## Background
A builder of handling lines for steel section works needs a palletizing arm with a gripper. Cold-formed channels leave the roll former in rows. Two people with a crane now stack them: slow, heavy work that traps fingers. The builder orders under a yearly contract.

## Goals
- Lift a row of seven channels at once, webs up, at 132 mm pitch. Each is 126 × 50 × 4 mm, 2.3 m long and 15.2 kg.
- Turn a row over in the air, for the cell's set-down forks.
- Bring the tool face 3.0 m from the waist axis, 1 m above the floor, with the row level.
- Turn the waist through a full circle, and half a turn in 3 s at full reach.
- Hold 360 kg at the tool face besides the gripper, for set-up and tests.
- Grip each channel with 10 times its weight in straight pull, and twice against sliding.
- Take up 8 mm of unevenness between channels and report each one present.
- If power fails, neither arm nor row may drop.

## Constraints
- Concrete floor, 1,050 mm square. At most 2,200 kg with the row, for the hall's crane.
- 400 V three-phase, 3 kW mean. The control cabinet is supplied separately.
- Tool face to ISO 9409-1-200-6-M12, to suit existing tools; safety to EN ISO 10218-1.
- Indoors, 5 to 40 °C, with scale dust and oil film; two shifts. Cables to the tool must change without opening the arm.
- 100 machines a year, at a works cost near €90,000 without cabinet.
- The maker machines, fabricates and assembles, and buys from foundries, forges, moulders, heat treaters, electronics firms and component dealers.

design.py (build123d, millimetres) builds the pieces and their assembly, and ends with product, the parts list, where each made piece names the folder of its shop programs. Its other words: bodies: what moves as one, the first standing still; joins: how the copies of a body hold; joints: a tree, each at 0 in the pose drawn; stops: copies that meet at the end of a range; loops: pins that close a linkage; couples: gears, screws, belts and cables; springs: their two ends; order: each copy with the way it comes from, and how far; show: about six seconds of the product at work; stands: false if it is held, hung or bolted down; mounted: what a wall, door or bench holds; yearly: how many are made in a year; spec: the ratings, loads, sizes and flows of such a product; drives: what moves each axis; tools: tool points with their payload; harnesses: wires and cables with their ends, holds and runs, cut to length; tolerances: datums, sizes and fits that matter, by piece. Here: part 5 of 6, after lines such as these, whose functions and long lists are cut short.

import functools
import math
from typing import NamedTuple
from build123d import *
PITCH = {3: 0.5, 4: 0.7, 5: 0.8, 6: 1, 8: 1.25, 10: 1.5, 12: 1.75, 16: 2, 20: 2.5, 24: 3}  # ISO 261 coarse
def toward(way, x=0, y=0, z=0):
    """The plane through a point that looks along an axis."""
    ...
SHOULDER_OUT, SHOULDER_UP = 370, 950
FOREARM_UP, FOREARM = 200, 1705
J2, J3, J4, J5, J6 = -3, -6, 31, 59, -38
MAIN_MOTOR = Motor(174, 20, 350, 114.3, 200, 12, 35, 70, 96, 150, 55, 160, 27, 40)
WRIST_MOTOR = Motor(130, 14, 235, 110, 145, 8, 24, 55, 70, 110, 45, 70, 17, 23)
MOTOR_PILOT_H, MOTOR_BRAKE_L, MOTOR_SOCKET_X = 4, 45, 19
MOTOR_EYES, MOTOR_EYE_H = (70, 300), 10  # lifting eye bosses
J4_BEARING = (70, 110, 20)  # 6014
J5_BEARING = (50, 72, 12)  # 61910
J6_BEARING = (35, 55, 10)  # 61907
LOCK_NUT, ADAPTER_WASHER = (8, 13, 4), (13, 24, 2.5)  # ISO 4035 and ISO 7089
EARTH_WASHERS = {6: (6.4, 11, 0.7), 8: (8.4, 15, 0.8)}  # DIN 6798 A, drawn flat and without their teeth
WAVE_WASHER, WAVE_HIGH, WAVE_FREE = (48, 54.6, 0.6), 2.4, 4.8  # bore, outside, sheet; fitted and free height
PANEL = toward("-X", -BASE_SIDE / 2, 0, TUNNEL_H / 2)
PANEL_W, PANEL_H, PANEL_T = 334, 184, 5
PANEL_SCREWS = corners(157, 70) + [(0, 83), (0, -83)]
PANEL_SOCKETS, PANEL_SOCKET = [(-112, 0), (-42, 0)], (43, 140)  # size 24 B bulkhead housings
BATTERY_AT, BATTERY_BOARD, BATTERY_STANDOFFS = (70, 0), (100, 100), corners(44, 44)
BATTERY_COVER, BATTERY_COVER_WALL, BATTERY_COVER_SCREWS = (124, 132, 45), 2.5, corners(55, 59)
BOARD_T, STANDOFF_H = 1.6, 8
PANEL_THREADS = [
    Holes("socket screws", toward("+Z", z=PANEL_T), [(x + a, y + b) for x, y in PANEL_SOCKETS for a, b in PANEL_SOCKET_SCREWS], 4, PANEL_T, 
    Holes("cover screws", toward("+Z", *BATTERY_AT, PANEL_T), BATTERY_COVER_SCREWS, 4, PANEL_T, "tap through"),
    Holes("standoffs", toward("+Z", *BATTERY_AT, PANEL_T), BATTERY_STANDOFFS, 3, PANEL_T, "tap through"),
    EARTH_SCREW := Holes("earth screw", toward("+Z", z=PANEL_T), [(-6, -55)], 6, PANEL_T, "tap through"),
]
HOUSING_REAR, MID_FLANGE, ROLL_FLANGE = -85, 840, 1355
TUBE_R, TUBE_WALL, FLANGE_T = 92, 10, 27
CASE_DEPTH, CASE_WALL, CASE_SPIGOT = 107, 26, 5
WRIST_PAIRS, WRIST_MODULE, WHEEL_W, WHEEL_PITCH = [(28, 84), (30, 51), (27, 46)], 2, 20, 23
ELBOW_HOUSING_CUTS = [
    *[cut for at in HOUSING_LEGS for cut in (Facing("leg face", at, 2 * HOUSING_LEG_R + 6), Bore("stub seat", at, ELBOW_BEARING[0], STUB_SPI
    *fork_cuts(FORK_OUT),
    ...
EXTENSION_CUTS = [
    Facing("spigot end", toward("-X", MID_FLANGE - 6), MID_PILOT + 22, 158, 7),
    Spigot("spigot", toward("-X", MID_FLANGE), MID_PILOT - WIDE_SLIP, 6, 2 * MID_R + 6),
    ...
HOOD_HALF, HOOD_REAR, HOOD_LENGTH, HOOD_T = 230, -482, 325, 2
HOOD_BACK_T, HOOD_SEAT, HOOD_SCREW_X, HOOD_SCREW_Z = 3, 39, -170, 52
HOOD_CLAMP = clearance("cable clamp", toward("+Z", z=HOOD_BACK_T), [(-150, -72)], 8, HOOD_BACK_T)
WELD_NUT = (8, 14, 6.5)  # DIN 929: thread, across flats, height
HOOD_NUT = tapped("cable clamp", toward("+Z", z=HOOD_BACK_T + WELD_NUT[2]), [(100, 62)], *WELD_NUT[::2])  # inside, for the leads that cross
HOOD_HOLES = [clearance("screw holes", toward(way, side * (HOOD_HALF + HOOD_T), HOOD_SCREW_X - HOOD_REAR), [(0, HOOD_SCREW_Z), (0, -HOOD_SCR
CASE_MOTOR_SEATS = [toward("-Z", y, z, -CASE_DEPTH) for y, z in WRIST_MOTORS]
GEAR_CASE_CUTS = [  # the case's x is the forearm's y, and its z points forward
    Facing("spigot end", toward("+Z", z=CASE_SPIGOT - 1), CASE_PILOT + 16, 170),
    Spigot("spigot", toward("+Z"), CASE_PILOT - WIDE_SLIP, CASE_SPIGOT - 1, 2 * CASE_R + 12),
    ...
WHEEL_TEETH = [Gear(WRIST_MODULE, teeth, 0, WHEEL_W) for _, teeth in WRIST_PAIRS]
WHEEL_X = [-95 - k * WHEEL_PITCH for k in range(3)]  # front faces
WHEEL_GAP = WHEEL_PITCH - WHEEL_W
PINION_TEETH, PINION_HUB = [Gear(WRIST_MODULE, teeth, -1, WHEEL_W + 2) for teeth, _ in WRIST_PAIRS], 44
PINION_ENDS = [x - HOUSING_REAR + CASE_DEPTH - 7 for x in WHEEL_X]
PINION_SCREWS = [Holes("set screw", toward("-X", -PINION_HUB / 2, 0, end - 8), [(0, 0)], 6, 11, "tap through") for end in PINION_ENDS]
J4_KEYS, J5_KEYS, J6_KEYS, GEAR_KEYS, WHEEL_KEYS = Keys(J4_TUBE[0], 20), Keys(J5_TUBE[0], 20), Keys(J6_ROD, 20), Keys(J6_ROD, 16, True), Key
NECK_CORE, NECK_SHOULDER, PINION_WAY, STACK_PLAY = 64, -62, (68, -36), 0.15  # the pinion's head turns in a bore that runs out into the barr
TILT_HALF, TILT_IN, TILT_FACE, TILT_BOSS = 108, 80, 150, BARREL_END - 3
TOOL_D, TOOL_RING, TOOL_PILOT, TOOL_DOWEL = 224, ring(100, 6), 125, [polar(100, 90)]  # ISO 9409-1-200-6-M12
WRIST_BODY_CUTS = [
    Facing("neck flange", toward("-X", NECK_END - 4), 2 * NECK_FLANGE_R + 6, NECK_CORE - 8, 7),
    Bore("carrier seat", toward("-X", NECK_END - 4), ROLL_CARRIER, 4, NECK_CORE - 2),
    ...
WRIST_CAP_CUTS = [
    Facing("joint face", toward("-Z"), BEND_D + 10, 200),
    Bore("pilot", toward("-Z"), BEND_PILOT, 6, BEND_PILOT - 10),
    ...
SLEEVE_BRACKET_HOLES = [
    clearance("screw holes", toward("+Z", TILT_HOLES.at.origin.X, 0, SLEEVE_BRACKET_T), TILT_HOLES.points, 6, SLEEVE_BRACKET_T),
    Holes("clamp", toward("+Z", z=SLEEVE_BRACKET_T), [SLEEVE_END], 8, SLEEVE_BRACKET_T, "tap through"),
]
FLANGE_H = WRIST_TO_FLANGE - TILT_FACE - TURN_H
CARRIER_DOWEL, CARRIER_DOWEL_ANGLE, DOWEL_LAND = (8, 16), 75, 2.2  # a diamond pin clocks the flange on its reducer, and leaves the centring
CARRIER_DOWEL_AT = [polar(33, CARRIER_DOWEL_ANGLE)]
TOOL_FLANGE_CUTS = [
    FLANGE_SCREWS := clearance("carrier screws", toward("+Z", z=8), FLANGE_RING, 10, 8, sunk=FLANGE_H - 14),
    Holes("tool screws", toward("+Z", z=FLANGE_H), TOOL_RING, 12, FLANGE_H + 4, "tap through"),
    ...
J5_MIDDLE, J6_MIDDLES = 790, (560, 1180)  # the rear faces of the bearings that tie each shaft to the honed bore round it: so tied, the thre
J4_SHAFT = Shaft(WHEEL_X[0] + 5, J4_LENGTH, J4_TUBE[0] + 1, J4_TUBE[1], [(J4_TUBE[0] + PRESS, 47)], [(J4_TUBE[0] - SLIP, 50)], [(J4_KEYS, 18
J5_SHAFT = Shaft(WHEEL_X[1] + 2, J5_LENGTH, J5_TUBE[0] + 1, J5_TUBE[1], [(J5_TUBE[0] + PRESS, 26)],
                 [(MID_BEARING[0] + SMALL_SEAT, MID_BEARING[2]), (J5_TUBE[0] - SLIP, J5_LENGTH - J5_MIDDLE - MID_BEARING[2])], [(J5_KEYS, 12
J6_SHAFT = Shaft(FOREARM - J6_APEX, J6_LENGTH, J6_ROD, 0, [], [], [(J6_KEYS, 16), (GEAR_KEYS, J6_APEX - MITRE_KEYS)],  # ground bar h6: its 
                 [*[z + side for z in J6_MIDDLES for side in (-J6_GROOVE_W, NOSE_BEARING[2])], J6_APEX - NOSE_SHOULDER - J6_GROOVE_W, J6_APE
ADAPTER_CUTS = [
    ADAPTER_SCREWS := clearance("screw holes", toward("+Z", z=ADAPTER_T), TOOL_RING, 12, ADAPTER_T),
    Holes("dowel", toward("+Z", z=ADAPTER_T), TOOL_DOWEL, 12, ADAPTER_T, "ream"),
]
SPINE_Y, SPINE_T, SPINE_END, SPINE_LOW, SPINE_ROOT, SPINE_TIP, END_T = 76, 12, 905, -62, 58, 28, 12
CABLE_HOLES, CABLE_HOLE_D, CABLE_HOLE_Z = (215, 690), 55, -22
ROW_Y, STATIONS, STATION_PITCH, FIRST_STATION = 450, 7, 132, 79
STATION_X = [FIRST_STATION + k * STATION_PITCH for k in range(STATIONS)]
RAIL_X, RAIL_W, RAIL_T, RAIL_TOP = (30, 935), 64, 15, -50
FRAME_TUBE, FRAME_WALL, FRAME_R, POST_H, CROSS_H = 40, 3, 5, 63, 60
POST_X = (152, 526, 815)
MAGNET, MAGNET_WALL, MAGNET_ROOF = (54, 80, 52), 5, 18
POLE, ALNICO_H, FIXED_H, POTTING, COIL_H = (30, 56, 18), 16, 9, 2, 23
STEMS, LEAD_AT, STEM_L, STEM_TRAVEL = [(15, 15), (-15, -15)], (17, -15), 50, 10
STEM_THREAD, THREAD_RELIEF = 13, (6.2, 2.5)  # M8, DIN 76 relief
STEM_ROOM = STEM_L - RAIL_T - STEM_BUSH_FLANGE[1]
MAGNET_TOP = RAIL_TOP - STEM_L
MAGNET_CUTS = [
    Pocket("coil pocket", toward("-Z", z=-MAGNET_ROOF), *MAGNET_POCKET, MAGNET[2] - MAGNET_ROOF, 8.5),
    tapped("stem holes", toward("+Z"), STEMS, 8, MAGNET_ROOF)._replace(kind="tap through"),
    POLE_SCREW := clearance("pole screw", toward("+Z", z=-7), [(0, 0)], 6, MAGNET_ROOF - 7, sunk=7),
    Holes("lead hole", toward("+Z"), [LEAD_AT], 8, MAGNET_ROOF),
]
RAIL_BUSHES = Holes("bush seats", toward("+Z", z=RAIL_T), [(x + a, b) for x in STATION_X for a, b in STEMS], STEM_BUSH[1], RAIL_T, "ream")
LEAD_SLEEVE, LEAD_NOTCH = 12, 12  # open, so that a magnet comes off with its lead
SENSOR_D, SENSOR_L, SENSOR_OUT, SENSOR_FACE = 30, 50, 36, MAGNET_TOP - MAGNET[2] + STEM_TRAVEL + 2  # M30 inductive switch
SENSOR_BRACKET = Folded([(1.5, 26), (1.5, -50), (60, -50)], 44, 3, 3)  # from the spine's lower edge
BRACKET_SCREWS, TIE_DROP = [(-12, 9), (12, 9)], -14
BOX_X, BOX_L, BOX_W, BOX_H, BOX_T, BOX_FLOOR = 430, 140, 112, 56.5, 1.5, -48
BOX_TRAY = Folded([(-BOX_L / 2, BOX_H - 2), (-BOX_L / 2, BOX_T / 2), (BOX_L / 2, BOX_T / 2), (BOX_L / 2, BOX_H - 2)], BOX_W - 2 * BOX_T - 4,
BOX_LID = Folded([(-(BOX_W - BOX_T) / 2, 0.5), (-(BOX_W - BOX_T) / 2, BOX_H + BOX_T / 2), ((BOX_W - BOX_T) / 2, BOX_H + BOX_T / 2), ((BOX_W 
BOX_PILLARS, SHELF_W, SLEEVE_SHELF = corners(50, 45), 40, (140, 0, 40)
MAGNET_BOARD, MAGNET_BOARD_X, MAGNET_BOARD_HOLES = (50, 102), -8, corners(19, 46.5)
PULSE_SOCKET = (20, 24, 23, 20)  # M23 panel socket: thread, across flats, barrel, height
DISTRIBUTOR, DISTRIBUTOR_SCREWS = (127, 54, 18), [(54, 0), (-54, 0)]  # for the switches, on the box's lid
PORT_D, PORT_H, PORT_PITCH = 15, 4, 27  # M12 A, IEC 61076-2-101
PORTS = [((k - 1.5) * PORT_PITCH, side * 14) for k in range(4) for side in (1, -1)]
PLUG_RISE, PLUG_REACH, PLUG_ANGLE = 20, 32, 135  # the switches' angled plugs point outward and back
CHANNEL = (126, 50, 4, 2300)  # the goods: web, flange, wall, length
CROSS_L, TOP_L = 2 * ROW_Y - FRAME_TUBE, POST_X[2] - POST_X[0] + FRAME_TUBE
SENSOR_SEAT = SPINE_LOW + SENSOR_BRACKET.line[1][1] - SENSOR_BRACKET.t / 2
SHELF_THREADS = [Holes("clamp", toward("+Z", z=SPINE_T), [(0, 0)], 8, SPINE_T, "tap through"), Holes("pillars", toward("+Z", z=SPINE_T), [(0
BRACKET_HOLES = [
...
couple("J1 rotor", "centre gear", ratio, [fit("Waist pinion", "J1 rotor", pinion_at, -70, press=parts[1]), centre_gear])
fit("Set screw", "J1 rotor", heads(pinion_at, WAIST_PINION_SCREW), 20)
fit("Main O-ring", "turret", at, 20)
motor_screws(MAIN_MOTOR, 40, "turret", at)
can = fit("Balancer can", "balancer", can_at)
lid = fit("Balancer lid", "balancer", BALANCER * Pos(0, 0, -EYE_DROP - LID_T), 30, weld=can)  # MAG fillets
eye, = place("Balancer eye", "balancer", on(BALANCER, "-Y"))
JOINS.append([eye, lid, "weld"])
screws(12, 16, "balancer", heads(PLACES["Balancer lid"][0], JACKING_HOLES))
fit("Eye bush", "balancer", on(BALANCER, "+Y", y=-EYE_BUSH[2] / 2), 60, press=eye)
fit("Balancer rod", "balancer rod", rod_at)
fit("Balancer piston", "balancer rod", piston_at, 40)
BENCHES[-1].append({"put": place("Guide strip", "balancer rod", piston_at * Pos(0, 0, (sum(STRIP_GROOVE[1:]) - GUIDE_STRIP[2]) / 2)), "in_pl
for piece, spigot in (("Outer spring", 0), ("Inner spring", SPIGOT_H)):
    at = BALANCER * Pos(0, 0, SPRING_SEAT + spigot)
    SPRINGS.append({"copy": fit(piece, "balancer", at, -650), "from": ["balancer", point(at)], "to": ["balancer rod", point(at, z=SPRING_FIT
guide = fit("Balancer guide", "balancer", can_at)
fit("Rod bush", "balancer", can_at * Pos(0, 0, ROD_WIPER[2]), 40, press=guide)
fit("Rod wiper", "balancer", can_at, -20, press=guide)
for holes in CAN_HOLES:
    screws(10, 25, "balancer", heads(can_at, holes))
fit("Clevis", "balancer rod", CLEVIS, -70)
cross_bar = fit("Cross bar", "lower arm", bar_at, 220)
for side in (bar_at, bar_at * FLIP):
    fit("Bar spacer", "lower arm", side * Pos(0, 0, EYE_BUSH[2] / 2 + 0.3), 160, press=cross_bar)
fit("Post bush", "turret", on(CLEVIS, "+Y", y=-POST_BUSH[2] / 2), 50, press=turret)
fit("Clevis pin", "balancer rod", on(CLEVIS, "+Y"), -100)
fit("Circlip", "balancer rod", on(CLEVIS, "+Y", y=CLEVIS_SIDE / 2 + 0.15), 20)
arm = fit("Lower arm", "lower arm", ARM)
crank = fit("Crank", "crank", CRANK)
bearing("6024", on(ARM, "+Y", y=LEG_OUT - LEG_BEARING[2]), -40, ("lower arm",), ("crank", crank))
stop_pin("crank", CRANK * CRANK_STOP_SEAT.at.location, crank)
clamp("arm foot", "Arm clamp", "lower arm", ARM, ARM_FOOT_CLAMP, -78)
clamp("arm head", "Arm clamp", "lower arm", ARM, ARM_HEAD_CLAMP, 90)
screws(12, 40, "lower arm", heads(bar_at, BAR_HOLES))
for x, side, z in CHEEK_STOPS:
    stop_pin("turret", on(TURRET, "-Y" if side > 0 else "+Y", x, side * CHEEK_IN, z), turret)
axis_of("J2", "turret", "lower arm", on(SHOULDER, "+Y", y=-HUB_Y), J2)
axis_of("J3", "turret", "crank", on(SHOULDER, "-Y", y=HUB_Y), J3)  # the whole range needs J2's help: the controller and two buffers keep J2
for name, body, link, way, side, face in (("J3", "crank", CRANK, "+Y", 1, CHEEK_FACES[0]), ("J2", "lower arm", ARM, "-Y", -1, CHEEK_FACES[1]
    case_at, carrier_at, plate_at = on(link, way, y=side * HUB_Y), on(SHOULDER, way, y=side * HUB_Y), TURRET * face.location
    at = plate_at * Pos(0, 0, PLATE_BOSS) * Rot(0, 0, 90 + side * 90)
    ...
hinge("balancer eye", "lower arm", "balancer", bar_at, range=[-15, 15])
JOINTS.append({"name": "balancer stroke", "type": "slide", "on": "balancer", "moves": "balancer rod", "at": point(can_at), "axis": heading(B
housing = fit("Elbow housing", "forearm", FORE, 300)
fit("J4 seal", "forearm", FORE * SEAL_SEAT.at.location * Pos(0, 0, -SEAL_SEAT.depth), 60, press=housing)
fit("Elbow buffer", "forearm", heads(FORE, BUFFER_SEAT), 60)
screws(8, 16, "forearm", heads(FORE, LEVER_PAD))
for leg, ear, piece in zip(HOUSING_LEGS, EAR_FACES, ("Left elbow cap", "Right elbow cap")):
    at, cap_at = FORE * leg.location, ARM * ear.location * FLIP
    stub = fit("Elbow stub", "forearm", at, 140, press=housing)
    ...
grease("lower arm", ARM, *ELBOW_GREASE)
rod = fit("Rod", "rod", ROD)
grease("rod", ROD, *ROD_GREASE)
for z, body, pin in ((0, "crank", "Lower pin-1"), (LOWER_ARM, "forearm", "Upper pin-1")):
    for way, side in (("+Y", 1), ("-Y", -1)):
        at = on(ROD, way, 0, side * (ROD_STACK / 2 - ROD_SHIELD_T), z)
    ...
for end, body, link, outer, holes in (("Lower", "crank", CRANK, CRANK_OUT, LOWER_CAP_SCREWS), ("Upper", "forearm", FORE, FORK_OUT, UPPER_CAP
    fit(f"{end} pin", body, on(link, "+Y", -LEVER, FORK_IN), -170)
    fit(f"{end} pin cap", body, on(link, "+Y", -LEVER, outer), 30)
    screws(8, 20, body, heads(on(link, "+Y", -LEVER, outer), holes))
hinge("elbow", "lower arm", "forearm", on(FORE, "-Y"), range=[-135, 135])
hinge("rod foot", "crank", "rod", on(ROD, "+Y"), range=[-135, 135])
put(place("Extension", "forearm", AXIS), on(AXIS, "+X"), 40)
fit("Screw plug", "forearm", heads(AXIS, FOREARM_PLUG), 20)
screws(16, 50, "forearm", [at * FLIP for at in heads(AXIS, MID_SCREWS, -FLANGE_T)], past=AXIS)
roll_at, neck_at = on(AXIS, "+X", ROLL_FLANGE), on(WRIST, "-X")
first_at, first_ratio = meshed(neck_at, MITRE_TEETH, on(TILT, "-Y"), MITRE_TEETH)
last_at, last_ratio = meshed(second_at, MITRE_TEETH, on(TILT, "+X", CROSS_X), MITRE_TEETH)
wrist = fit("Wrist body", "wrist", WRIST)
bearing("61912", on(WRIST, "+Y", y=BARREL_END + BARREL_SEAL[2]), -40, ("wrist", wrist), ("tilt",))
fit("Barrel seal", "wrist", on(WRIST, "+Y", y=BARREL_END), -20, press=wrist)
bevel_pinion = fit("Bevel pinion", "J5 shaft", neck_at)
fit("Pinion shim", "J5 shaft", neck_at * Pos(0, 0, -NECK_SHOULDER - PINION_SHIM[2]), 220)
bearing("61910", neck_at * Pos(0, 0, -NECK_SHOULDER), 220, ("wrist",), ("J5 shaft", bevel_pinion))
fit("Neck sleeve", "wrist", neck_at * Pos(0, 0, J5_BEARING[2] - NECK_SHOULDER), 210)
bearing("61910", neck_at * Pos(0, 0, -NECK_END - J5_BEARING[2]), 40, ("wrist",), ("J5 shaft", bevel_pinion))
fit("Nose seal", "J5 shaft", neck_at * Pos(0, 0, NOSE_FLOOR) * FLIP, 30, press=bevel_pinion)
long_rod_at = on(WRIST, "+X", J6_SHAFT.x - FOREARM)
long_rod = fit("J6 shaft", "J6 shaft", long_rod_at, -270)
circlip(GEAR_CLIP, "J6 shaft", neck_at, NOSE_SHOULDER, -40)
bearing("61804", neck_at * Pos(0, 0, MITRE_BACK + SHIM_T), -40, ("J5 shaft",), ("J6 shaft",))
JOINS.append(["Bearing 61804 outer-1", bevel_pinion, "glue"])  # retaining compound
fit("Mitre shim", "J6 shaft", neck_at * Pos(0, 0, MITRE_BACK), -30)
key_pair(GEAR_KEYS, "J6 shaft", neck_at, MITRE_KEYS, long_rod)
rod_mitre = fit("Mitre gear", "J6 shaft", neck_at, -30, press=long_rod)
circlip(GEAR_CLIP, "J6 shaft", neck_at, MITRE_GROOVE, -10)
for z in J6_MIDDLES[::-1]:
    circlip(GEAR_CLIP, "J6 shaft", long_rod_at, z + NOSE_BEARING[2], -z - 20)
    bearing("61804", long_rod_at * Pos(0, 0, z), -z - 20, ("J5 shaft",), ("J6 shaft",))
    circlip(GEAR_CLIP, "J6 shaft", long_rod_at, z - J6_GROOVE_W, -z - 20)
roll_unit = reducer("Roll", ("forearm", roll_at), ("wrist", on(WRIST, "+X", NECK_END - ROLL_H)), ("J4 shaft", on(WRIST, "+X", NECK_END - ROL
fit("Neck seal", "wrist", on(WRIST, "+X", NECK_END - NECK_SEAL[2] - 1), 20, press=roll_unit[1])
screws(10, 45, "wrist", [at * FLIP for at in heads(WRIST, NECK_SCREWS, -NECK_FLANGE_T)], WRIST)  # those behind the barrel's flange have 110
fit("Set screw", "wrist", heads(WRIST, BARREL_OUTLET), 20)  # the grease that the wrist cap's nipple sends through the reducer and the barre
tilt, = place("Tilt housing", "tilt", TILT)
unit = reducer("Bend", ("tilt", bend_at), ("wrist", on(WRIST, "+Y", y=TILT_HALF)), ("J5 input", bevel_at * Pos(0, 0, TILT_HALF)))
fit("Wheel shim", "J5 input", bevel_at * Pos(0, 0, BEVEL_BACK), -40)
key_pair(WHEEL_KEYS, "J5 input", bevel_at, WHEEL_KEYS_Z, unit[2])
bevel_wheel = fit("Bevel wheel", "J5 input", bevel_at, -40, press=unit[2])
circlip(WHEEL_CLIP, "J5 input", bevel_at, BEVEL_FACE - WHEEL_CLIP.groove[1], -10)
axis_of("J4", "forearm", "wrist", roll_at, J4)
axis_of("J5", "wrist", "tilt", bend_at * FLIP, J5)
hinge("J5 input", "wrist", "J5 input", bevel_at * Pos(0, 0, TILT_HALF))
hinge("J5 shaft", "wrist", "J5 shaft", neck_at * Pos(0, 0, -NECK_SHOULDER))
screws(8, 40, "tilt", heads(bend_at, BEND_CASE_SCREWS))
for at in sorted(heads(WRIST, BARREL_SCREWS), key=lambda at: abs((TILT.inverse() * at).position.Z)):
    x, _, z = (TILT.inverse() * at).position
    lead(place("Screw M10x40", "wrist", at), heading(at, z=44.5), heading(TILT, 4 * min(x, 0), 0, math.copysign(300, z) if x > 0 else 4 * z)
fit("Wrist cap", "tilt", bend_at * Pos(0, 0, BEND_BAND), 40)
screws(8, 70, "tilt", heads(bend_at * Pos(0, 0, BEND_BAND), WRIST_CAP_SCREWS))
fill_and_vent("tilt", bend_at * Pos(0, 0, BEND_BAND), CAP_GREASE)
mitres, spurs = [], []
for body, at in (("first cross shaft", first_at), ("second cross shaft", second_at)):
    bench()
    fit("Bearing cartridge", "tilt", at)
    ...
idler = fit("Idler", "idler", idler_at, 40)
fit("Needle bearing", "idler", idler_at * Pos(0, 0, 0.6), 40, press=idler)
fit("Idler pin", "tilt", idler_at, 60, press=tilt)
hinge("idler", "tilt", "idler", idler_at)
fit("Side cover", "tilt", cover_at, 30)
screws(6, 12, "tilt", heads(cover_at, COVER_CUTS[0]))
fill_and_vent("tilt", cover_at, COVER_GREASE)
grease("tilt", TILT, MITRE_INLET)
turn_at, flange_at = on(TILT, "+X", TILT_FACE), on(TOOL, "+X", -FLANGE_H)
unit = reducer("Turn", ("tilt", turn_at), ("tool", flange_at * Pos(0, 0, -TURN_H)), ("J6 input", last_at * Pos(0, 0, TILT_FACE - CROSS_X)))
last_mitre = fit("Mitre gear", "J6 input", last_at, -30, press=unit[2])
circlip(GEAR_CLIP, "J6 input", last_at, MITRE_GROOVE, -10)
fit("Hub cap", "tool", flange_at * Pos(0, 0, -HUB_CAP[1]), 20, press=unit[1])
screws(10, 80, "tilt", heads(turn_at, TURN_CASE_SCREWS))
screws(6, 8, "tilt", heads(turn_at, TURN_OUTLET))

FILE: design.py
fit("Carrier dowel", "tool", flange_at * Pos(*CARRIER_DOWEL_AT[0], -CARRIER_DOWEL[1] / 2) * Rot(0, 0, CARRIER_DOWEL_ANGLE), 20, press=unit[1])
flange = fit("Tool flange", "tool", flange_at, 30)
screws(10, 25, "tool", heads(flange_at, FLANGE_SCREWS))
fit("Dowel", "tool", flange_at * Pos(*TOOL_DOWEL[0], FLANGE_H - 15), 30, press=flange)
axis_of("J6", "tilt", "tool", turn_at, J6)
hinge("J6 input", "tilt", "J6 input", turn_at)
hinge("J6 shaft", "wrist", "J6 shaft", neck_at * Pos(0, 0, -NECK_SHOULDER))
couple("J6 input", "J6", RATIOS["Turn"], [unit[2], unit[1]], unit=True)
couple("second cross shaft", "J6 input", 1 / last_ratio, [mitres[1], last_mitre])
couple("idler", "second cross shaft", -1, [idler, spurs[1]])
couple("first cross shaft", "idler", -1, [spurs[0], idler])
couple("J6 shaft", "first cross shaft", 1 / first_ratio, [rod_mitre, mitres[0]])  # it also turns 1 to 1 with J5
put(built("wrist"), roll_at, 1600)
screws(10, 45, "forearm", [at * FLIP for at in heads(AXIS, ROLL_SCREWS, -FLANGE_T)], past=AXIS)
hinge("J4 shaft", "forearm", "J4 shaft", on(AXIS, "-X", HOUSING_REAR))
couple("J4 shaft", "J4", -RATIOS["Roll"], [roll_unit[2], roll_unit[1]], unit=True)
fill_and_vent("forearm", roll_at, ROLL_GREASE)

# Shafts, wheels and motors of the wrist, from the rear
wheel_spots = [on(WRIST, "-X", x - FOREARM) for x in WHEEL_X]
for name, shaft, wheel_at, hub_bearing in (
        ("J4", J4_SHAFT, wheel_spots[0], ("6014", WHEEL_X[0] - HOUSING_REAR - CASE_SPIGOT - J4_BEARING[2], "forearm")),
        ("J5", J5_SHAFT, wheel_spots[1], ("61910", -WHEEL_GAP - J5_BEARING[2], "J4 shaft"))):
    body, shaft_at = f"{name} shaft", on(WRIST, "+X", shaft.x - FOREARM)
    bench()
    tube = fit(body, body, shaft_at)
    if shaft is J5_SHAFT:
        bearing("61708", shaft_at * Pos(0, 0, J5_MIDDLE), shaft.length - J5_MIDDLE + 10, ("J4 shaft",), (body, tube))
    for keys, z in shaft.keys:
        key_pair(keys, body, shaft_at, z, tube)
    JOINS.append([wrist_wheel(name, wheel_at, hub_bearing), tube, "press"])
    put(built(body), wheel_at, shaft.length + 80)
key_pair(J6_KEYS, "J6 shaft", long_rod_at, dict(J6_SHAFT.keys)[J6_KEYS], long_rod)
wrist_wheel("J6", wheel_spots[2], ("61907", -WHEEL_GAP - J6_BEARING[2], "J5 shaft"), ("61907", WHEEL_PITCH, "forearm"))
case_at = on(AXIS, "+X", HOUSING_REAR)
bench()
fit("Gear case", "forearm", case_at)
fit("Wave washer", "forearm", wheel_spots[2] * Pos(0, 0, WHEEL_PITCH + J6_BEARING[2] + WAVE_HIGH) * FLIP, 110)
put(built("gear case"), case_at, -110)
screws(12, 120, "forearm", heads(case_at, CASE_SCREWS))
for piece, port in zip(("Screw plug", "Breather"), OIL_PORTS):
    fit(piece, "forearm", heads(case_at, port), 20)
clamp("dress", "Dress clamp", "forearm", case_at, DRESS_CLAMP, 90)
clamp("forearm", "Sleeve clamp", "forearm", FORE, SLEEVE_SEATS[0], -80)
clamp("wrist", "Wrist clamp", "wrist", WRIST, WRIST_CLAMP)
sleeve_bracket_at = on(TILT, "+Y", y=TILT_HALF)
fit("Sleeve bracket", "tilt", sleeve_bracket_at, 110)
screws(6, 16, "tilt", heads(sleeve_bracket_at, SLEEVE_BRACKET_HOLES[0]))
clamp("tilt", "Sleeve clamp", "tilt", sleeve_bracket_at, SLEEVE_BRACKET_HOLES[1], -55)
for k, guide in enumerate((("forearm", FORE, SLEEVE_SEATS[1], 88), ("forearm", FORE, SLEEVE_SEATS[2], 35), ("forearm", FORE, MID_GUIDE, 3), ("tilt", PLACES["Wrist cap"][0], CAP_GUIDE, -15)), 1):
    clamp(f"guide {k}", "Sleeve guide", *guide)
    del CLAMPS[f"guide {k}"]  # the sleeve slides in it
for k, (name, seat, wheel_at) in enumerate(zip(("J4", "J5", "J6"), CASE_MOTOR_SEATS, wheel_spots)):
    at = case_at * seat.location * Rot(0, 0, (-90, 90, -90)[k])  # the sockets look sideways
    rotor_at, ratio = meshed(wheel_at, WHEEL_TEETH[k], at, PINION_TEETH[k])
    pinion_at = rotor_at * Pos(0, 0, -PINION_ENDS[k] - 7)
    bench()
    put(parts := motor("Wrist", name, "forearm", at, rotor_at), at, 0)
    couple(f"{name} rotor", f"{name} shaft", ratio, [fit(f"{name} pinion", f"{name} rotor", pinion_at, -70, press=parts[1]), f"{name} wheel-1"])  # those of J5 and J6 also turn with J4
    fit("Set screw", f"{name} rotor", heads(pinion_at, PINION_SCREWS[k]), 20)
    drive = built(f"{name} drive")
    fit("Wrist O-ring", "forearm", at, 20)
    put(drive, at, 110)
    motor_screws(WRIST_MOTOR, 30, "forearm", at)

# Gripper: the frame is MAG welded in a jig
bench()
adapter_at = on(TOOL, "+X")
adapter = fit("Adapter", "tool", adapter_at)
spines = place("Spine plate", "tool", *[on(TOOL, "-Y", y=side * SPINE_Y + SPINE_T / 2) for side in (1, -1)])
put(spines, adapter_at, 30)
end_plate = fit("End plate", "tool", on(TOOL, "+X", SPINE_END), 30)
shelves = fit("Shelf", "tool", [TOOL * Pos(BOX_X + x, 0, BOX_FLOOR - SPINE_T) for x, _ in BOX_PILLARS[:2]] + [sleeve_shelf := TOOL * Pos(*SLEEVE_SHELF)], 150)
cross_tubes = fit("Cross tube", "tool", [on(TOOL, "+Y", x, -CROSS_L / 2, RAIL_TOP + CROSS_H / 2) for x in POST_X[::2]], 560)
JOINS.extend([spine, other, "weld"] for spine in spines for other in (adapter, end_plate, *shelves, *cross_tubes))
rails, top_tubes = [], []
for side in (1, -1):
    row = TOOL * Pos(0, side * ROW_Y, RAIL_TOP)
    rails.append(fit("Magnet rail", "tool", row * Pos(0, 0, -RAIL_T), -40))
    posts = fit("Frame post", "tool", [row * Pos(x, 0, 0) for x in POST_X], 90, weld=rails[-1])
    JOINS.extend([post, tube, "weld"] for post, tube in zip(posts[::2], cross_tubes))
    top_at = on(row, "+X", POST_X[0] - FRAME_TUBE / 2, 0, POST_H + FRAME_TUBE / 2)
    top_tubes += place("Top tube", "tool", top_at)
    put(top_tubes[-1:], row, 40)
    JOINS.extend([top_tubes[-1], post, "weld"] for post in posts)
    for at in (top_at * FLIP, top_at * Pos(0, 0, TOP_L)):
        fit("Tube cap", "tool", at, 20, weld=top_tubes[-1])
for rail, side in zip(rails, (1, -1)):
    fit("Stem bush", "tool", heads(TOOL * Pos(0, side * ROW_Y, RAIL_TOP - RAIL_T), RAIL_BUSHES, -RAIL_T), -30, press=rail)

MAGNET_SPOTS = [(f"station {k + 1}", TOOL * Pos(x, side * ROW_Y, MAGNET_TOP)) for side in (1, -1) for k, x in enumerate(STATION_X)]


def on_magnets(piece, offsets, travel):
    names = [name for body, at in MAGNET_SPOTS for name in place(piece, body, *[at * Pos(*offset) for offset in offsets])]
    put(names, TOOL, travel)
    return names


bench()
magnet_bodies = on_magnets("Magnet body", [(0, 0, 0)], -40)
coils = on_magnets("Coil", [(0, 0, 0)], -70)
on_magnets("Alnico block", [(0, 0, -MAGNET_ROOF - ALNICO_H)], -50)
fixed_magnets = on_magnets("Fixed magnets", [(0, 0, 0)], -30)
on_magnets("Magnet pole", [(0, 0, -MAGNET_ROOF - ALNICO_H)], -30)
on_magnets("Screw M6x35", [POLE_SCREW.at.origin], 36)
JOINS.extend([part, body, "glue"] for parts in (coils, fixed_magnets) for part, body in zip(parts, magnet_bodies))  # potted in epoxy
on_magnets("Stem", STEMS, 20)
stem_springs = fit("Stem spring", "tool", [at * Pos(x, y, 0) for _, at in MAGNET_SPOTS for x, y in STEMS], 70)
for name, (body, at), (x, y) in zip(stem_springs, [spot for spot in MAGNET_SPOTS for _ in STEMS], STEMS * len(MAGNET_SPOTS)):
    SPRINGS.append({"copy": name, "from": ["tool", point(at, x, y, STEM_ROOM)], "to": [body, point(at, x, y)]})
put(built("magnets"), TOOL, -60)
lead([name for body, at in MAGNET_SPOTS for name in place("Nut M8", body, *[at * Pos(x, y, STEM_L) for x, y in STEMS])], heading(TOOL, z=STEM_THREAD + 2), heading(TOOL, 0, 60, 0), heading(TOOL, z=200))
for k, (body, at) in enumerate(MAGNET_SPOTS[:STATIONS]):
    JOINTS.append({"name": body, "type": "slide", "on": "tool", "moves": body, "at": point(at, *STEMS[0], STEM_L - RAIL_T / 2), "axis": heading(TOOL), "range": [0, STEM_TRAVEL]})

bracket_spots = [TOOL * Pos(x + SENSOR_BRACKET.width / 2, SPINE_Y + SPINE_T / 2, SPINE_LOW) * Rot(0, 0, 90) for x in STATION_X]
brackets = place("Sensor bracket", "tool", *bracket_spots)
put(brackets, on(TOOL, "+Y"), 20)
screws(5, 12, "tool", [head for at in bracket_spots for head in heads(at, BRACKET_HOLES[0])])
sensor_spots = [TOOL * Pos(x, SPINE_Y + SPINE_T / 2 + SENSOR_OUT, SENSOR_SEAT) for x in STATION_X]
sensors = fit("Proximity switch", "tool", sensor_spots, -40)
for seat in (Pos(0, 0, SENSOR_BRACKET.t), FLIP):  # the two nuts set the gap
    fit("Switch nut", "tool", [at * seat for at in sensor_spots], 30)
for spine, way, side in zip(spines, ("-Y", "+Y"), (1, -1)):
    fit("Spine grommet", "tool", [on(TOOL, way, x, side * (SPINE_Y - SPINE_T / 2), CABLE_HOLE_Z) for x in CABLE_HOLES], 20, press=spine)

box_at = TOOL * Pos(BOX_X, 0, BOX_FLOOR)
tray_at = box_at * Pos(0, -BOX_TRAY.width / 2, 0)
tray = fit("Box tray", "tool", tray_at, 130)
glands = fit("Gland", "tool", heads(tray_at, GLAND_HOLES), 20)
fit_sideways("Gland nut", "tool", [at * FLIP for at in heads(tray_at, GLAND_HOLES, -BOX_T)], 12, box_at, 150)
pulse_socket = fit("Pulse socket", "tool", pulse_at := heads(tray_at, SOCKET_HOLE)[0], 20)
fit_sideways("Pulse socket nut", "tool", [at * FLIP for at in heads(tray_at, SOCKET_HOLE, -BOX_T)], 12, box_at, 150)
fit("Pillar", "tool", heads(tray_at, TRAY_HOLES[0]), 30)
fit("Standoff", "tool", heads(tray_at, TRAY_HOLES[1]), 20)
fit("Nut M3", "tool", [at * FLIP * Rot(0, 0, 30) for at in heads(tray_at, TRAY_HOLES[1], -BOX_T)], 20)
board_at = box_at * Pos(MAGNET_BOARD_X, 0, BOX_T + STANDOFF_H)
magnet_board = fit("Magnet board", "tool", board_at, 100)
screws(3, 6, "tool", heads(tray_at, TRAY_HOLES[1], STANDOFF_H + BOARD_T))
fit("Lock washer M8", "tool", heads(tray_at, FRAME_EARTH), 20)
earth_at = heads(tray_at, FRAME_EARTH, EARTH_WASHERS[8][2])[0]
earth_screw = fit("Screw M8x12", "tool", earth_at, 20)
clamp("gripper", "Arm clamp", "tool", sleeve_shelf, SHELF_THREADS[0])
put(built("gripper"), adapter_at, 40)
fit_sideways("Washer M12", "tool", heads(adapter_at, ADAPTER_SCREWS), 10, TOOL, 300)
screws(12, 55, "tool", heads(adapter_at, ADAPTER_SCREWS, ADAPTER_WASHER[2]), past=TOOL)
lid_at = box_at * Rot(0, 0, -90) * Pos(0, -BOX_LID.width / 2, 0)
bench()
box_lid = fit("Box lid", "tool", lid_at)
fit("Box seal", "tool", box_at, -80, glue=box_lid)
distributor = fit("Distributor", "tool", distributor_at := box_at * Pos(0, 0, BOX_H + BOX_T), 30)
screws(4, 25, "tool", heads(lid_at, DISTRIBUTOR_HOLES, DISTRIBUTOR[2]))
fit("Nut M4", "tool", [at * FLIP for at in heads(lid_at, DISTRIBUTOR_HOLES, -BOX_T)], 70)
put(built("box lid"), lid_at, 110)
screws(5, 10, "tool", heads(lid_at, LID_HOLES))
plug_spots = [distributor_at * Pos(x, y, DISTRIBUTOR[2] + PORT_H) * Rot(0, 0, math.copysign(PLUG_ANGLE, y)) for x, y in PORTS[:STATIONS]]
switch_plugs = fit("Switch plug", "tool", plug_spots, 20)

# Motor hood, once the harness is in
bench()
hood_at, back_at = AXIS * Pos(HOOD_REAR, 0, 0) * Rot(0, 0, -90), on(AXIS, "+X", HOOD_REAR - HOOD_BACK_T)
hood = fit("Hood", "forearm", hood_at)
hood_back = fit("Hood back", "forearm", back_at, -20, weld=hood)  # TIG corner seam, dressed
fit("Weld nut", "forearm", heads(back_at, HOOD_NUT, -WELD_NUT[2]), 20, weld=hood_back)
clamp("left", "Motor lead clamp", "forearm", back_at, HOOD_NUT, sunk=6)
clamp("hood", "Hood clamp", "forearm", back_at, HOOD_CLAMP, 90, 13.5)
fit("Nut M8", "forearm", heads(back_at, HOOD_CLAMP, -HOOD_BACK_T)[0] * FLIP, 20)
put(built("hood"), on(AXIS, "-X"), 350)
for holes in HOOD_HOLES:
    screws(6, 12, "forearm", heads(hood_at, holes))

# Connector panel and encoder battery
panel_at = TURRET * PANEL.location
bench()
panel = fit("Connector panel", "base", panel_at)
socket_spots = [panel_at * Pos(x, y, PANEL_T) for x, y in PANEL_SOCKETS]
sockets = [fit(piece, "base", at, 30) for piece, at in zip(("Power socket", "Signal socket"), socket_spots)]
fit("Lock washer M6", "base", heads(panel_at, EARTH_SCREW), 20)
screws(6, 8, "base", heads(panel_at, EARTH_SCREW, EARTH_WASHERS[6][2]))  # for the cell's earth strap
screws(4, 10, "base", heads(panel_at, PANEL_THREADS[0], 5))
fit("Standoff", "base", heads(panel_at, PANEL_THREADS[2]), 20)
battery_at = panel_at * Pos(*BATTERY_AT, PANEL_T + STANDOFF_H)
battery_board = fit("Battery board", "base", battery_at, 30)
screws(3, 6, "base", heads(panel_at, PANEL_THREADS[2], STANDOFF_H + BOARD_T))
put(built("panel"), panel_at, 30)
screws(6, 12, "base", [panel_at * Pos(x, y, PANEL_T) for x, y in PANEL_SCREWS])
fit("Battery cover", "base", panel_at * Pos(*BATTERY_AT, PANEL_T), 60)
screws(4, 50, "base", heads(panel_at, PANEL_THREADS[1], BATTERY_COVER[2]))

# The row of channels that the magnets hold: the 4 mm web saturates at about 1.2 kN a magnet, so two hold a channel by 16 times its weight, but only 1.6 times against sliding on oiled steel
channels = [place("Channel", f"station {k + 1}", TOOL * Pos(x, -CHANNEL[3] / 2, MAGNET_TOP - MAGNET[2]))[0] for k, x in enumerate(STATION_X)]
put(channels, TOOL, -60)
JOINS.extend([channel, magnets, "magnet"] for channel, magnets in zip(channels * 2, fixed_magnets))


# ---------------------------------------------------------------- wiring
# The controller and the magnets' pulse unit stand in cabinets of their own
# 400 V, three phases: one servo amplifier an axis, 29 A at the motor's full torque (only J3 comes near it for long, the others draw 17 A; 42 A peak, under a second) by 6 mm2 cores and M40 plug for J1 to J3, 7.5 A (18 A peak) by 1.5 mm2 cores and M23 plug for J4 to J6.
# 24 V, 1.2 A a brake: the controller's brake outputs, two more cores to the same plug. The stop button opens the amplifiers' contactor and these outputs, and the springs apply the brakes.
# 5 V, 0.2 A an encoder: the amplifiers' serial feedback inputs; 5 x 0.25 screened cable to each motor's M12 socket.
# 6 V, 0.1 mA an encoder: four AA cells on the battery board, which keep the turns counted with the power off; each encoder has its own two wires to it. The cells are changed with the controller on.
# 170 V DC, 17.5 A a row for 0.1 s (3 A as heat over a cycle): the fused pulse unit, whose polarity switches the magnets on or off; five cores of 2.5 mm2 to the magnet board, 3 x 0.5 cable to each coil, the third core earthing its body. The magnets hold without current.
# 24 V, 0.2 A: the controller's fused I/O supply, for the seven switches; each plugs into the distributor and has an input of the controller, by a screened cable of ten cores.
# J1's 185 degrees fall on the 0.61 m that hang along its axis, 303 degrees a metre. So all power runs up the arm as loose fine-stranded PTFE cores in a sleeve, which bear 930, and the signals in thin robot cables, which bear 340.

SLEEVE = "grey sleeve 58"  # a loose cloth jacket
SLEEVE_WAY = [(290, -170, -200), (230, -180, -350), (160, -180, -200), (130, -160, 0), (110, -128, 100), (125, 0, 140), (190, 110, 105), (255, 151, 55), (500, 160, -30), (826, 197, -80), (1100, 195, -90), (1380, 190, -60)]  # along the forearm
WRIST_WAY = [(-200, 195, 10), (-100, 240, -85), (22, 246, -84), (125, 215, 15)]  # round the wrist cap
TURN_WAY = [(-30, -20, 250), (-70, -150, 240), (-150, -260, 150), (-240, -290, 10), (-290, -200, 0), (-215, -110, 95), (-100, -35, 145), (15, 5, 138)]  # the bight behind the wrist
BUNDLE_R = (2.8, 5.6, 5.8, 6.7, 7.5)  # of one to five coil leads
EARTH_PINS = (1, 2, 3, 4, 12, 13, 14)  # of a row's socket
CONTACTS = {"40 A": iter(range(1, 13)), "16 A": iter(range(13, 31)), "10 A": iter(range(31, 43)), "signal": iter(range(1, 43))}  # the power socket's three modules, and the signal socket
TOOL_CABLES = {  # kind, plug, size of the cores, and the cores: net, colour, amps
    "Pulse": ("5x2.5 robot cable", "M23 6", "2.5 mm2", [("LEFT_A", "brown", 3), ("LEFT_B", "black", 3), ("PE", "green-yellow", 0), ("RIGHT_A", "grey", 3), ("RIGHT_B", "blue", 3)]),
    "Switch": ("10x0.25 screened robot cable", "M12 12", "0.25 mm2", [
        ("+24V", "brown", 0.2), ("GND", "blue", 0.2), *[(f"PART_{k + 1}", colour, 0.01) for k, colour in enumerate(("white", "green", "yellow", "grey", "pink", "red", "violet"))], ("GND", "black", 0.2)]),
}
ARM_SWITCH_CABLE = "10x0.14 screened robot cable"
DRESS_PLUGS = {"Pulse": (-310, -160, 118), "Switch": (-310, -192, 92)}  # under the hood


def via(frame, *points):
    return [point(frame, *p) for p in points]


def hold(frame, at, along, **by):
    return {**by, "at": point(frame, *at), "along": heading(frame, *along)}


def gland_hold(number):
    return hold(PLACES["Gland"][number], (0, 0, 17), (0, 0, 1), by=glands[number])


def signal_cable(kind, end, cores):
    """A cable from the next free contacts of the base's signal socket."""
    return {"kind": kind, "from": "signal", "to": end, "cores": [[net, str(next(CONTACTS["signal"])), str(pin), colour, amps] for pin, (net, colour, amps) in enumerate(cores, 1)]}


def power_cores(size, contacts, end, cores):
    """Single cores from the next free contacts of their size in the base's power socket; a brake's are thinner."""
    wires = []
    for pin, (net, colour, amps) in enumerate(cores, 1):
        section, module = ("1 mm2", "10 A") if "BRAKE" in net else (size, contacts)
        wires.append([net, f"power.{next(CONTACTS[module])}", f"{end}.{pin}", f"{section} PTFE flex 600 V {colour}", amps])
    return wires


def sleeved(*way):
    return {"via": list(way), "cover": "sleeve"}


def dress_plug(name, side, mates):
    return {"by": TOOL_CABLES[name][1], "body": "forearm", "at": point(AXIS, *DRESS_PLUGS[name]), "out": heading(AXIS, side, 0, 0), "mates": mates}


arm_ends = {
    **{name: {"on": panel, "drawn": socket, "by": "heavy-duty 42", "amps": amps, "at": point(at, z=-PANEL_T - 2), "out": heading(at, z=-1), "keyed": "coding pins", "fitted_in_place": True}
       for (name, amps), socket, at in zip((("power", 40), ("signal", 10)), sockets, socket_spots)},
    "battery": {"board": battery_board, "ref": "J1"},
    **{name: dress_plug(name, -1, f"Dress.{name} in") for name in TOOL_CABLES},
}
arm_cables, arm_wires = [], []
for k, (name, (stator, at, size)) in enumerate(sorted(MOTORS.items())):
    for end, plug, side in (("motor", f"M{size.plug} 6", 1), ("encoder", "M12 5", -1)):
        arm_ends[f"{name} {end}"] = {"on": stator, "by": plug, "at": point(at, side * MOTOR_SOCKET_X, -size.square / 2 - size.socket_up, size.socket_at), "out": heading(at), "keyed": "axis tags"}
    amps, section, contacts = (29, "6 mm2", "40 A") if size is MAIN_MOTOR else (7.5, "1.5 mm2", "16 A")
    arm_wires += power_cores(section, contacts, f"{name} motor", [
        (f"{name}_U", "brown", amps), (f"{name}_V", "black", amps), ("PE", "green-yellow", 0), (f"{name}_BRAKE", "red", 1.2), ("BRAKE_0V", "blue", 1.2), (f"{name}_W", "grey", amps)])
    arm_cables.append(signal_cable("5x0.25 screened robot cable", f"{name} encoder", [
        ("+5V", "brown", 0.2), (f"{name}_DATA", "white", 0.02), ("GND", "blue", 0.2), (f"{name}_DATA_N", "black", 0.02), ("+6V", "grey", 0.001)]))
    for net, first, core, colour in (("+6V", 1, 4, "red"), ("GND", 7, 2, "black")):
        arm_wires.append([net, f"battery.{first + k}", f"signal.{arm_cables[-1]['cores'][core][1]}", f"AWG24 {colour}", 0.001])
arm_wires += power_cores(TOOL_CABLES["Pulse"][2], "16 A", "Pulse", TOOL_CABLES["Pulse"][3])
arm_cables.append(signal_cable(ARM_SWITCH_CABLE, "Switch", TOOL_CABLES["Switch"][3]))
DRESS_HOLDS = {label: CLAMPS.pop(label) for label in ("dress", "forearm", "wrist", "tilt", "gripper")}

ARM_HARNESS = {
    "name": "Arm", "after": "@gripper", "holds": CLAMPS, "ends": arm_ends, "wires": arm_wires, "cables": arm_cables,
    "runs": [
        {"via": ["power", 275, "base"], "cover": "ties"},
        {"via": ["signal", 265, "base"], "cover": "ties"},
        ["battery", 185, *via(panel_at, (50, -40, -40), (-20, -15, -45)), "signal"],
        sleeved("base", 1200, *via(TURRET, (-120, 110, 55), (-10, 170, 50), (75, 115, 50), (35, 35, 75), (0, 0, 170), (0, 0, 420), (0, -10, 650)), "waist"),
        sleeved("waist", 520, *via(TURRET, (0, -35, 870), (-15, -130, 905), (-70, -190, 850), (-100, -187, 760)), "J1 motor"),
        ["waist", 600, *via(TURRET, (0, -35, 875), (-20, -130, 915), (-95, -195, 860), (-138, -187, 740)), "J1 encoder"],
        sleeved("waist", 640, *via(TURRET, (15, -25, 870), (85, -70, 885), (115, -90, 790), (130, -75, 670), (190, -50, 615)), "leads"),
        sleeved("leads", 470, *via(TURRET, (470, -60, 610), (550, -150, 610)), "J2 cheek"),
        sleeved("leads", 565, *via(TURRET, (480, -30, 610), (555, 80, 610)), "J3 cheek"),
        *[sleeved(f"{name} cheek", 650, *via(TURRET, (520, side * 430, 630), (SHOULDER_OUT + 50 + side * x, side * 620, 710), (SHOULDER_OUT + 10 + side * x, side * 655, 800)), f"{name} {end}")
          for name, side in (("J2", -1), ("J3", 1)) for end, x in (("motor", -MOTOR_SOCKET_X), ("encoder", MOTOR_SOCKET_X))],
        sleeved("waist", 560, *via(TURRET, (20, -14, 880), (100, -20, 900), (160, -35, 810), (230, -55, 760)), "post"),
        sleeved("post", 545, *via(ARM, (30, -66, -20), (85, -70, 130)), "arm foot"),
        sleeved("arm foot", 470, *via(ARM, (118, -82, 420)), "arm head"),
        sleeved("arm head", 795, *via(ARM, (48, -66, 895), (-20, -66, 955), (-110, -70, 975), (-215, -85, 1005), (-335, -125, 1040), (-420, -150, 1120)), "hood"),
        sleeved("hood", 310, *via(AXIS, (-450, -140, 40), (-405, -100, 120)), "J4 motor"),
        ["hood", 295, *via(AXIS, (-445, -140, 20), (-390, -100, 85)), "J4 encoder"],
        sleeved("hood", 170, "J6 motor"),
        ["hood", 180, "J6 encoder"],
        sleeved("hood", 345, *via(AXIS, (-452, -130, 15), (-450, -70, 48), (-450, 0, 42)), "left"),
        sleeved("left", 235, *via(AXIS, (-445, 158, 25), (-400, 168, -30)), "J5 motor"),
        ["left", 225, *via(AXIS, (-435, 160, 40), (-370, 165, 3)), "J5 encoder"],
        sleeved("hood", 240, *via(AXIS, (-446, -160, 20), (-430, -162, 95)), "Pulse"),
        ["hood", 230, *via(AXIS, (-444, -175, 10), (-415, -190, 75)), "Switch"],
    ],
}

# The dress pack wears first, and unplugs at both ends. It is clamped on forearm, wrist body, tilting housing and gripper, so each wrist axis has its own free length, whatever the other two do:
# J4 draws a hanging reserve through three guides, and the reserve's weight draws it back; J5 flexes the loop round the cap; J6 winds a bight of the cables, in a spiral wrap, round its reducer
DRESS_HARNESS = {
    "name": "Dress", "after": "@gripper", "holds": DRESS_HOLDS,
    "ends": {**{f"{name} in": dress_plug(name, 1, f"Arm.{name}") for name in TOOL_CABLES},
             "Pulse out": {"on": pulse_socket, "by": TOOL_CABLES["Pulse"][1], "at": point(pulse_at, z=PULSE_SOCKET[3]), "out": heading(pulse_at)},
             "Switch out": {"on": distributor, "by": TOOL_CABLES["Switch"][1], "at": point(distributor_at, -DISTRIBUTOR[0] / 2 - 12, 0, DISTRIBUTOR[2] / 2), "out": heading(TOOL, -1, 0, 0), "after": switch_plugs[0]}},
    "runs": [
        ["Pulse in", 125, "dress"],
        ["Switch in", 142, "dress"],
        ["dress", 470, *via(AXIS, (-20, -195, 95), (150, -205, 95), (255, -165, 80)), "forearm"],
        {"via": ["forearm", 2500, *via(AXIS, *SLEEVE_WAY), "wrist"], "cover": SLEEVE},
        {"via": ["wrist", 770, *via(TILT, *WRIST_WAY), "tilt"], "cover": SLEEVE},
        {"via": ["tilt", 1300, *via(TOOL, *TURN_WAY), "gripper"], "cover": "spiral"},
        ["gripper", 184, "Pulse out"],
        ["gripper", 191, "Switch out"],
    ],
    "cables": [{"kind": kind, "from": f"{name} in", "to": f"{name} out", "cores": [[net, str(pin), str(pin), colour, amps] for pin, (net, colour, amps) in enumerate(cores, 1)]}
               for name, (kind, *_, cores) in TOOL_CABLES.items()],
}

PULSE_LEAD = {  # from the socket in the wall of the gripper's box to the magnet board
    "name": "Pulse lead", "after": "@gripper",
    "ends": {"socket": {"on": tray, "drawn": pulse_socket, "by": TOOL_CABLES["Pulse"][1], "at": point(pulse_at, z=-10), "out": heading(pulse_at, z=-1), "fitted_in_place": True},
             "board": {"board": magnet_board, "ref": "J1", "out": heading(pulse_at)}},
    "runs": [["socket", 28, "board"]],
    "wires": [[net, f"socket.{pin}", f"board.{pin}", f"{TOOL_CABLES['Pulse'][2]} {colour}", amps] for pin, (net, colour, amps) in enumerate(TOOL_CABLES["Pulse"][3], 1)],
}


def magnet_harness(row, side, ref, gland):
    """The seven coil leads of a row, tied along its top tube and the front cross tube."""
    first, longer = (STATIONS, 20) if side < 0 else (0, 0)
    inside, beam, cross = side * (ROW_Y - FRAME_TUBE / 2), RAIL_TOP + POST_H + FRAME_TUBE / 2, POST_X[2] - FRAME_TUBE / 2 - 10
    leads = [(x + LEAD_AT[0], side * ROW_Y + LEAD_AT[1]) for x in STATION_X]
    return {
        "name": f"{row.capitalize()} magnets", "after": "@gripper",
        "ends": {"board": {"board": magnet_board, "ref": ref, "fitted_in_place": True, "keyed": "each lead reaches only its own socket"},
                 **{f"coil {k}": {"on": coils[first + k], "by": "lead", "at": point(TOOL, x, y, MAGNET_TOP + LEAD_SLEEVE), "out": heading(TOOL)} for k, (x, y) in enumerate(leads)}},
        "holds": {**{f"tie {k}": hold(TOOL, (x + 92, inside - side * BUNDLE_R[k], beam), (1, 0, 0), tie=top_tubes[side < 0]) for k, (x, _) in enumerate(leads[:5])},
                  "outer": hold(TOOL, (cross, side * 320, -20), (0, 1, 0), tie=cross_tubes[1]), "inner": hold(TOOL, (cross, side * 220, -20), (0, 1, 0), tie=cross_tubes[1]), "box": gland_hold(gland)},
        "runs": [
            *[[f"coil {k}", 195 + longer, *via(TOOL, (x, y, RAIL_TOP + 8), (x + 8, inside - side * 12, -5), (x + 45, inside - side * 10, beam - 4)), f"tie {k}"] for k, (x, y) in enumerate(leads[:5])],
            *[[f"tie {k}", STATION_PITCH + 2, f"tie {k + 1}"] for k in range(4)],
            ["tie 4", 160, *via(TOOL, (cross - 15, side * 395, 10)), "outer"],
            ["coil 5", 190 + longer, *via(TOOL, (*leads[5], RAIL_TOP + 8), (cross - 18, side * 405, -12)), "outer"],
            ["coil 6", 300 + longer, *via(TOOL, (*leads[6], RAIL_TOP + 8), (875, side * 415, 15), (815, side * 402, 25), (cross - 3, side * 380, -5)), "outer"],
            ["outer", 101, "inner"],
            {"via": ["inner", 375, *via(TOOL, (760, side * 140, -21), (CABLE_HOLES[1], side * SPINE_Y, CABLE_HOLE_Z)), "box"], "cover": "ties"},
            ["box", 67, "board"],
        ],
        "cables": [{"kind": "3x0.5 cable", "d": 5.6, "from": "board", "to": f"coil {k}", "cores": [
            [f"{row}_A", str(k + 5), "1", "brown", 0.4], [f"{row}_B", str(k + 16), "2", "blue", 0.4], ["PE", str(earth), "3", "green-yellow", 0]]} for k, earth in enumerate(EARTH_PINS)],
    }


TIE_Y, SENSOR_Y = SPINE_Y + SPINE_T / 2 + SENSOR_BRACKET.t + 6, SPINE_Y + SPINE_T / 2 + SENSOR_OUT
SENSOR_HARNESS = {
    "name": "Switches", "after": switch_plugs[0],
    "ends": {**{f"port {k}": {"on": distributor, "drawn": plug, "by": "M12 4", "at": point(at, PLUG_REACH, 0, PLUG_RISE), "out": heading(at, 1, 0, 0), "keyed": "numbered tags"} for k, (plug, at) in enumerate(zip(switch_plugs, plug_spots))},
             **{f"switch {k}": {"on": sensors[k], "by": "lead", "at": point(TOOL, x, SENSOR_Y, SENSOR_FACE + SENSOR_L), "out": heading(TOOL)} for k, x in enumerate(STATION_X)}},
    "holds": {**{f"tie {k}": hold(TOOL, (STATION_X[k], TIE_Y, SPINE_LOW + TIE_DROP), (1, 0, 0), tie=brackets[k]) for k in range(2, 6)},
              "hole": hold(TOOL, (CABLE_HOLES[0], SPINE_Y + 10, CABLE_HOLE_Z), (0, 1, 0), body="tool"),  # the leads lie loose in the hole's grommet
              "fan": hold(TOOL, (285, 20, 35), (1, -0.2, 0.3), body="tool")},
    "runs": [
        *[[f"switch {k}", 165, *via(TOOL, (STATION_X[k] - 12, SENSOR_Y - 3, -62), (STATION_X[k] - 50, TIE_Y + 10, -58)), f"tie {k - 1}"] for k in range(3, STATIONS)],
        *[[f"tie {k}", STATION_PITCH + 2, f"tie {k - 1}"] for k in range(3, 6)],
        ["tie 2", 190, *via(TOOL, (280, 115, -65), (230, 130, -35)), "hole"],
        *[[f"switch {k}", length, *via(TOOL, *way), "hole"] for k, (length, *way) in enumerate((
            (235, (100, 118, -60), (152, 128, -62), (200, 132, -40)), (115, (211, 130, -55), (213, 122, -25)), (210, (325, 125, -45), (245, 135, -15))))],
        {"via": ["hole", 135, *via(TOOL, (228, 40, -5)), "fan"], "cover": "ties"},
        *[["fan", length, *via(at, (PLUG_REACH + 14, math.copysign(4, y), PLUG_RISE + 2)), f"port {k}"] for k, (at, (_, y), length) in enumerate(zip(plug_spots, PORTS, (100, 120, 125, 150, 155, 185, 185)))],
    ],
    "cables": [{"kind": "3x0.25 cable", "d": 5.2, "from": f"port {k}", "to": f"switch {k}", "cores": [
        ["+24V", "1", "1", "brown", 0.03], ["GND", "3", "3", "blue", 0.02], [f"PART_{k + 1}", "4", "4", "black", 0.01]]} for k in range(STATIONS)],
}
LEFT_HARNESS = magnet_harness("LEFT", 1, "J3", 0)
LEFT_HARNESS["ends"]["earth"] = {"on": earth_screw, "by": "ring M8", "at": point(earth_at), "out": heading(earth_at, -1, 0, 0), "row": heading(earth_at)}
LEFT_HARNESS["runs"].append(["board", 33, "earth"])
LEFT_HARNESS["wires"] = [["PE", f"board.{EARTH_PINS[-1] + 1}", "earth.1", "0.75 mm2 green-yellow"]]
HARNESSES = [ARM_HARNESS, DRESS_HARNESS, PULSE_LEAD, LEFT_HARNESS, magnet_harness("RIGHT", -1, "J4", 1), SENSOR_HARNESS]

# ---------------------------------------------------------------- materials, finishes and entries of the parts list

IRON, A356, S235, S355, DC01 = "ductile iron", "aluminium A356", "mild steel S235", "structural steel S355", "steel DC01"  # the iron is EN-GJS-500-7
C45, CRMO, GEAR_STEEL = "steel C45", "alloy steel 42CrMo4", "case-hardening steel 16MnCr5"
YELLOW, PALE, DARK, BLACK, STEEL = "#ecc412 paint", "#d9d8d0 paint", "#2c2d2f paint", "blackened steel", "ground steel"
SERVOS = {
    "Main": "AC servo motor 400 V 9 kW, 63 N m at standstill, 160 N m peak, 4000 rpm, with 24 V 90 N m spring brake and absolute encoder",
    "Wrist": "AC servo motor 400 V 2.7 kW, 12 N m at standstill, 46 N m peak, 4000 rpm, with oil seal, 24 V 14 N m spring brake and absolute encoder",
}
REDUCER_AXES = {"Waist": "J1", "Shoulder": "J2", "Roll": "J4", "Bend": "J5", "Turn": "J6"}


def thread(male, d, pitch, start, end, at=Pos(0, 0, 0)):
    return {"male": male, "d": d, "pitch": pitch, "from": point(at, z=start), "to": point(at, z=end)}

EYE_THREADS = [thread(False, 8, PITCH[8], 0, -18, toward("+Y", 0, MAIN_MOTOR.square / 2 + MOTOR_EYE_H, z).location) for z in MOTOR_EYES]


def made(folder, material, finish, **more):
    return {"folder": folder, "material": material, "finish": finish, **more}


def bought(name, finish, grams, **more):
    return {"bought": name, "finish": finish, "grams": grams, **more}


def sized(name, size, finish, grams, **more):
    return bought(f"{name}, {size[0]} x {size[1]} x {size[2]}", finish, grams, **more)


def reducer_part(name, part, grams):
    threads = [thread(False, holes.d, PITCH[holes.d], 0, -holes.depth, at) for holes in UNIT_THREADS.get(f"{name} reducer {part}", []) for at in seats(holes)]
    label = f"two-stage cycloidal reducer with main bearings and seals, {RATIOS[name]} to 1, {RATINGS[REDUCER_AXES[name]][0]} N m"
    return bought(label, BLACK if part == "case" else STEEL, grams, threads=threads)


def pipe_clamp(bore, stud):
    return bought(f"rubber-lined cable clamp {bore} mm on an M8 stud, {stud} mm", "zinc steel", 40 + bore, threads=[thread(True, 8, PITCH[8], -bore / 2 - 9, -stud)])


def level_row(waist, shoulder, forearm, pressed=0):
    return {"J1": waist, "J2": shoulder - J2, "J3": forearm - J3, "J4": -J4, "J5": -forearm - J5, "J6": -J6, **{body: pressed for body, _ in MAGNET_SPOTS}}


def copies(piece, shape):
    return [at * shape for at in PLACES[piece]]


# ---------------------------------------------------------------- the product

if __name__ == "__main__":
    assembly = Compound(children=[
        *copies("Floor plate", make_floor_plate()),  # Floor plate
        *copies("Base", make_base()),  # Base
        *copies("Cable tube", make_cable_tube()),  # Cable tube
        *copies("Centre gear", make_centre_gear()),  # Centre gear
        *copies("Waist pinion", make_waist_pinion()),  # Waist pinion
        *copies("Turret", make_turret()),  # Turret
        *copies("Stop pin", make_stop_pin()),  # Stop pin
        *copies("Stop bar", make_stop_bar()),  # Stop bar
        *copies("Stop slider", make_stop_slider()),  # Stop slider
        *copies("Waist stop pin", make_waist_stop_pin()),  # Waist stop pin
        *copies("Crush tube", make_crush_tube()),  # Crush tube
        *copies("Loom bracket", make_loom_bracket()),  # Loom bracket
        *copies("Cheek plate", make_cheek_plate()),  # Cheek plate
        *copies("Motor guard", make_motor_guard()),  # Motor guard
        *copies("Lower arm", make_lower_arm()),  # Lower arm
        *copies("Crank", make_crank()),  # Crank
        *copies("Rod", make_rod()),  # Rod
        *copies("Cone spacer", make_cone_spacer()),  # Cone spacer
        *copies("Lower pin", make_lower_pin()),  # Lower pin
        *copies("Upper pin", make_upper_pin()),  # Upper pin
        *copies("Lower pin cap", make_lower_pin_cap()),  # Lower pin cap
        *copies("Upper pin cap", make_upper_pin_cap()),  # Upper pin cap
        *copies("Cross bar", make_cross_bar()),  # Cross bar
        *copies("Bar spacer", make_bar_spacer()),  # Bar spacer
        *copies("Balancer can", make_balancer_can()),  # Balancer can
        *copies("Balancer lid", make_balancer_lid()),  # Balancer lid
        *copies("Balancer eye", make_balancer_eye()),  # Balancer eye
        *copies("Balancer guide", make_balancer_guide()),  # Balancer guide
        *copies("Balancer piston", make_balancer_piston()),  # Balancer piston
        *copies("Balancer rod", make_balancer_rod()),  # Balancer rod
        *copies("Outer spring", make_outer_spring()),  # Outer spring
        *copies("Inner spring", make_inner_spring()),  # Inner spring
        *copies("Elbow housing", make_elbow_housing()),  # Elbow housing
        *copies("Elbow stub", make_elbow_stub()),  # Elbow stub
        *copies("Left elbow cap", make_elbow_cap()),  # Left elbow cap
        *copies("Right elbow cap", make_elbow_cap()),  # Right elbow cap
        *copies("Extension", make_extension()),  # Extension
        *copies("Gear case", make_gear_case()),  # Gear case
        *copies("Hood", make_hood()),  # Hood
        *copies("Hood back", make_hood_back()),  # Hood back
        *copies("J4 wheel", make_j4_wheel()),  # J4 wheel
        *copies("J5 wheel", make_j5_wheel()),  # J5 wheel
        *copies("J6 wheel", make_j6_wheel()),  # J6 wheel
        *copies("J4 pinion", make_j4_pinion()),  # J4 pinion
        *copies("J5 pinion", make_j5_pinion()),  # J5 pinion
        *copies("J6 pinion", make_j6_pinion()),  # J6 pinion
        *copies("J4 shaft", make_j4_shaft()),  # J4 shaft
        *copies("J5 shaft", make_j5_shaft()),  # J5 shaft
        *copies("J6 shaft", make_j6_shaft()),  # J6 shaft
        *copies("Wrist body", make_wrist_body()),  # Wrist body
        *copies("Tilt housing", make_tilt_housing()),  # Tilt housing
        *copies("Wrist cap", make_wrist_cap()),  # Wrist cap
        *copies("Side cover", make_side_cover()),  # Side cover
        *copies("Bevel pinion", make_bevel_pinion()),  # Bevel pinion
        *copies("Bevel wheel", make_bevel_wheel()),  # Bevel wheel
        *copies("Mitre gear", make_mitre_gear()),  # Mitre gear
        *copies("Neck sleeve", make_neck_sleeve()),  # Neck sleeve
        *copies("Bearing cartridge", make_bearing_cartridge()),  # Bearing cartridge
        *copies("Cross shaft", make_cross_shaft()),  # Cross shaft
        *copies("Wrist spur gear", make_wrist_spur_gear()),  # Wrist spur gear
        *copies("Idler", make_idler()),  # Idler
        *copies("Idler pin", make_idler_pin()),  # Idler pin
        *copies("Tool flange", make_tool_flange()),  # Tool flange
        *copies("Connector panel", make_connector_panel()),  # Connector panel
        *copies("Battery board", make_battery_board()),  # Battery board
        *copies("Battery cover", make_battery_cover()),  # Battery cover
        *copies("Adapter", make_adapter()),  # Adapter
        *copies("Spine plate", make_spine_plate()),  # Spine plate
        *copies("End plate", make_end_plate()),  # End plate
        *copies("Shelf", make_shelf()),  # Shelf
        *copies("Magnet rail", make_magnet_rail()),  # Magnet rail
        *copies("Cross tube", make_cross_tube()),  # Cross tube
        *copies("Top tube", make_top_tube()),  # Top tube
        *copies("Frame post", make_frame_post()),  # Frame post
        *copies("Tube cap", make_tube_cap()),  # Tube cap
        *copies("Magnet body", make_magnet_body()),  # Magnet body
        *copies("Magnet pole", make_magnet_pole()),  # Magnet pole
        *copies("Stem", make_stem()),  # Stem
        *copies("Stem spring", make_stem_spring()),  # Stem spring
        *copies("Sensor bracket", make_sensor_bracket()),  # Sensor bracket
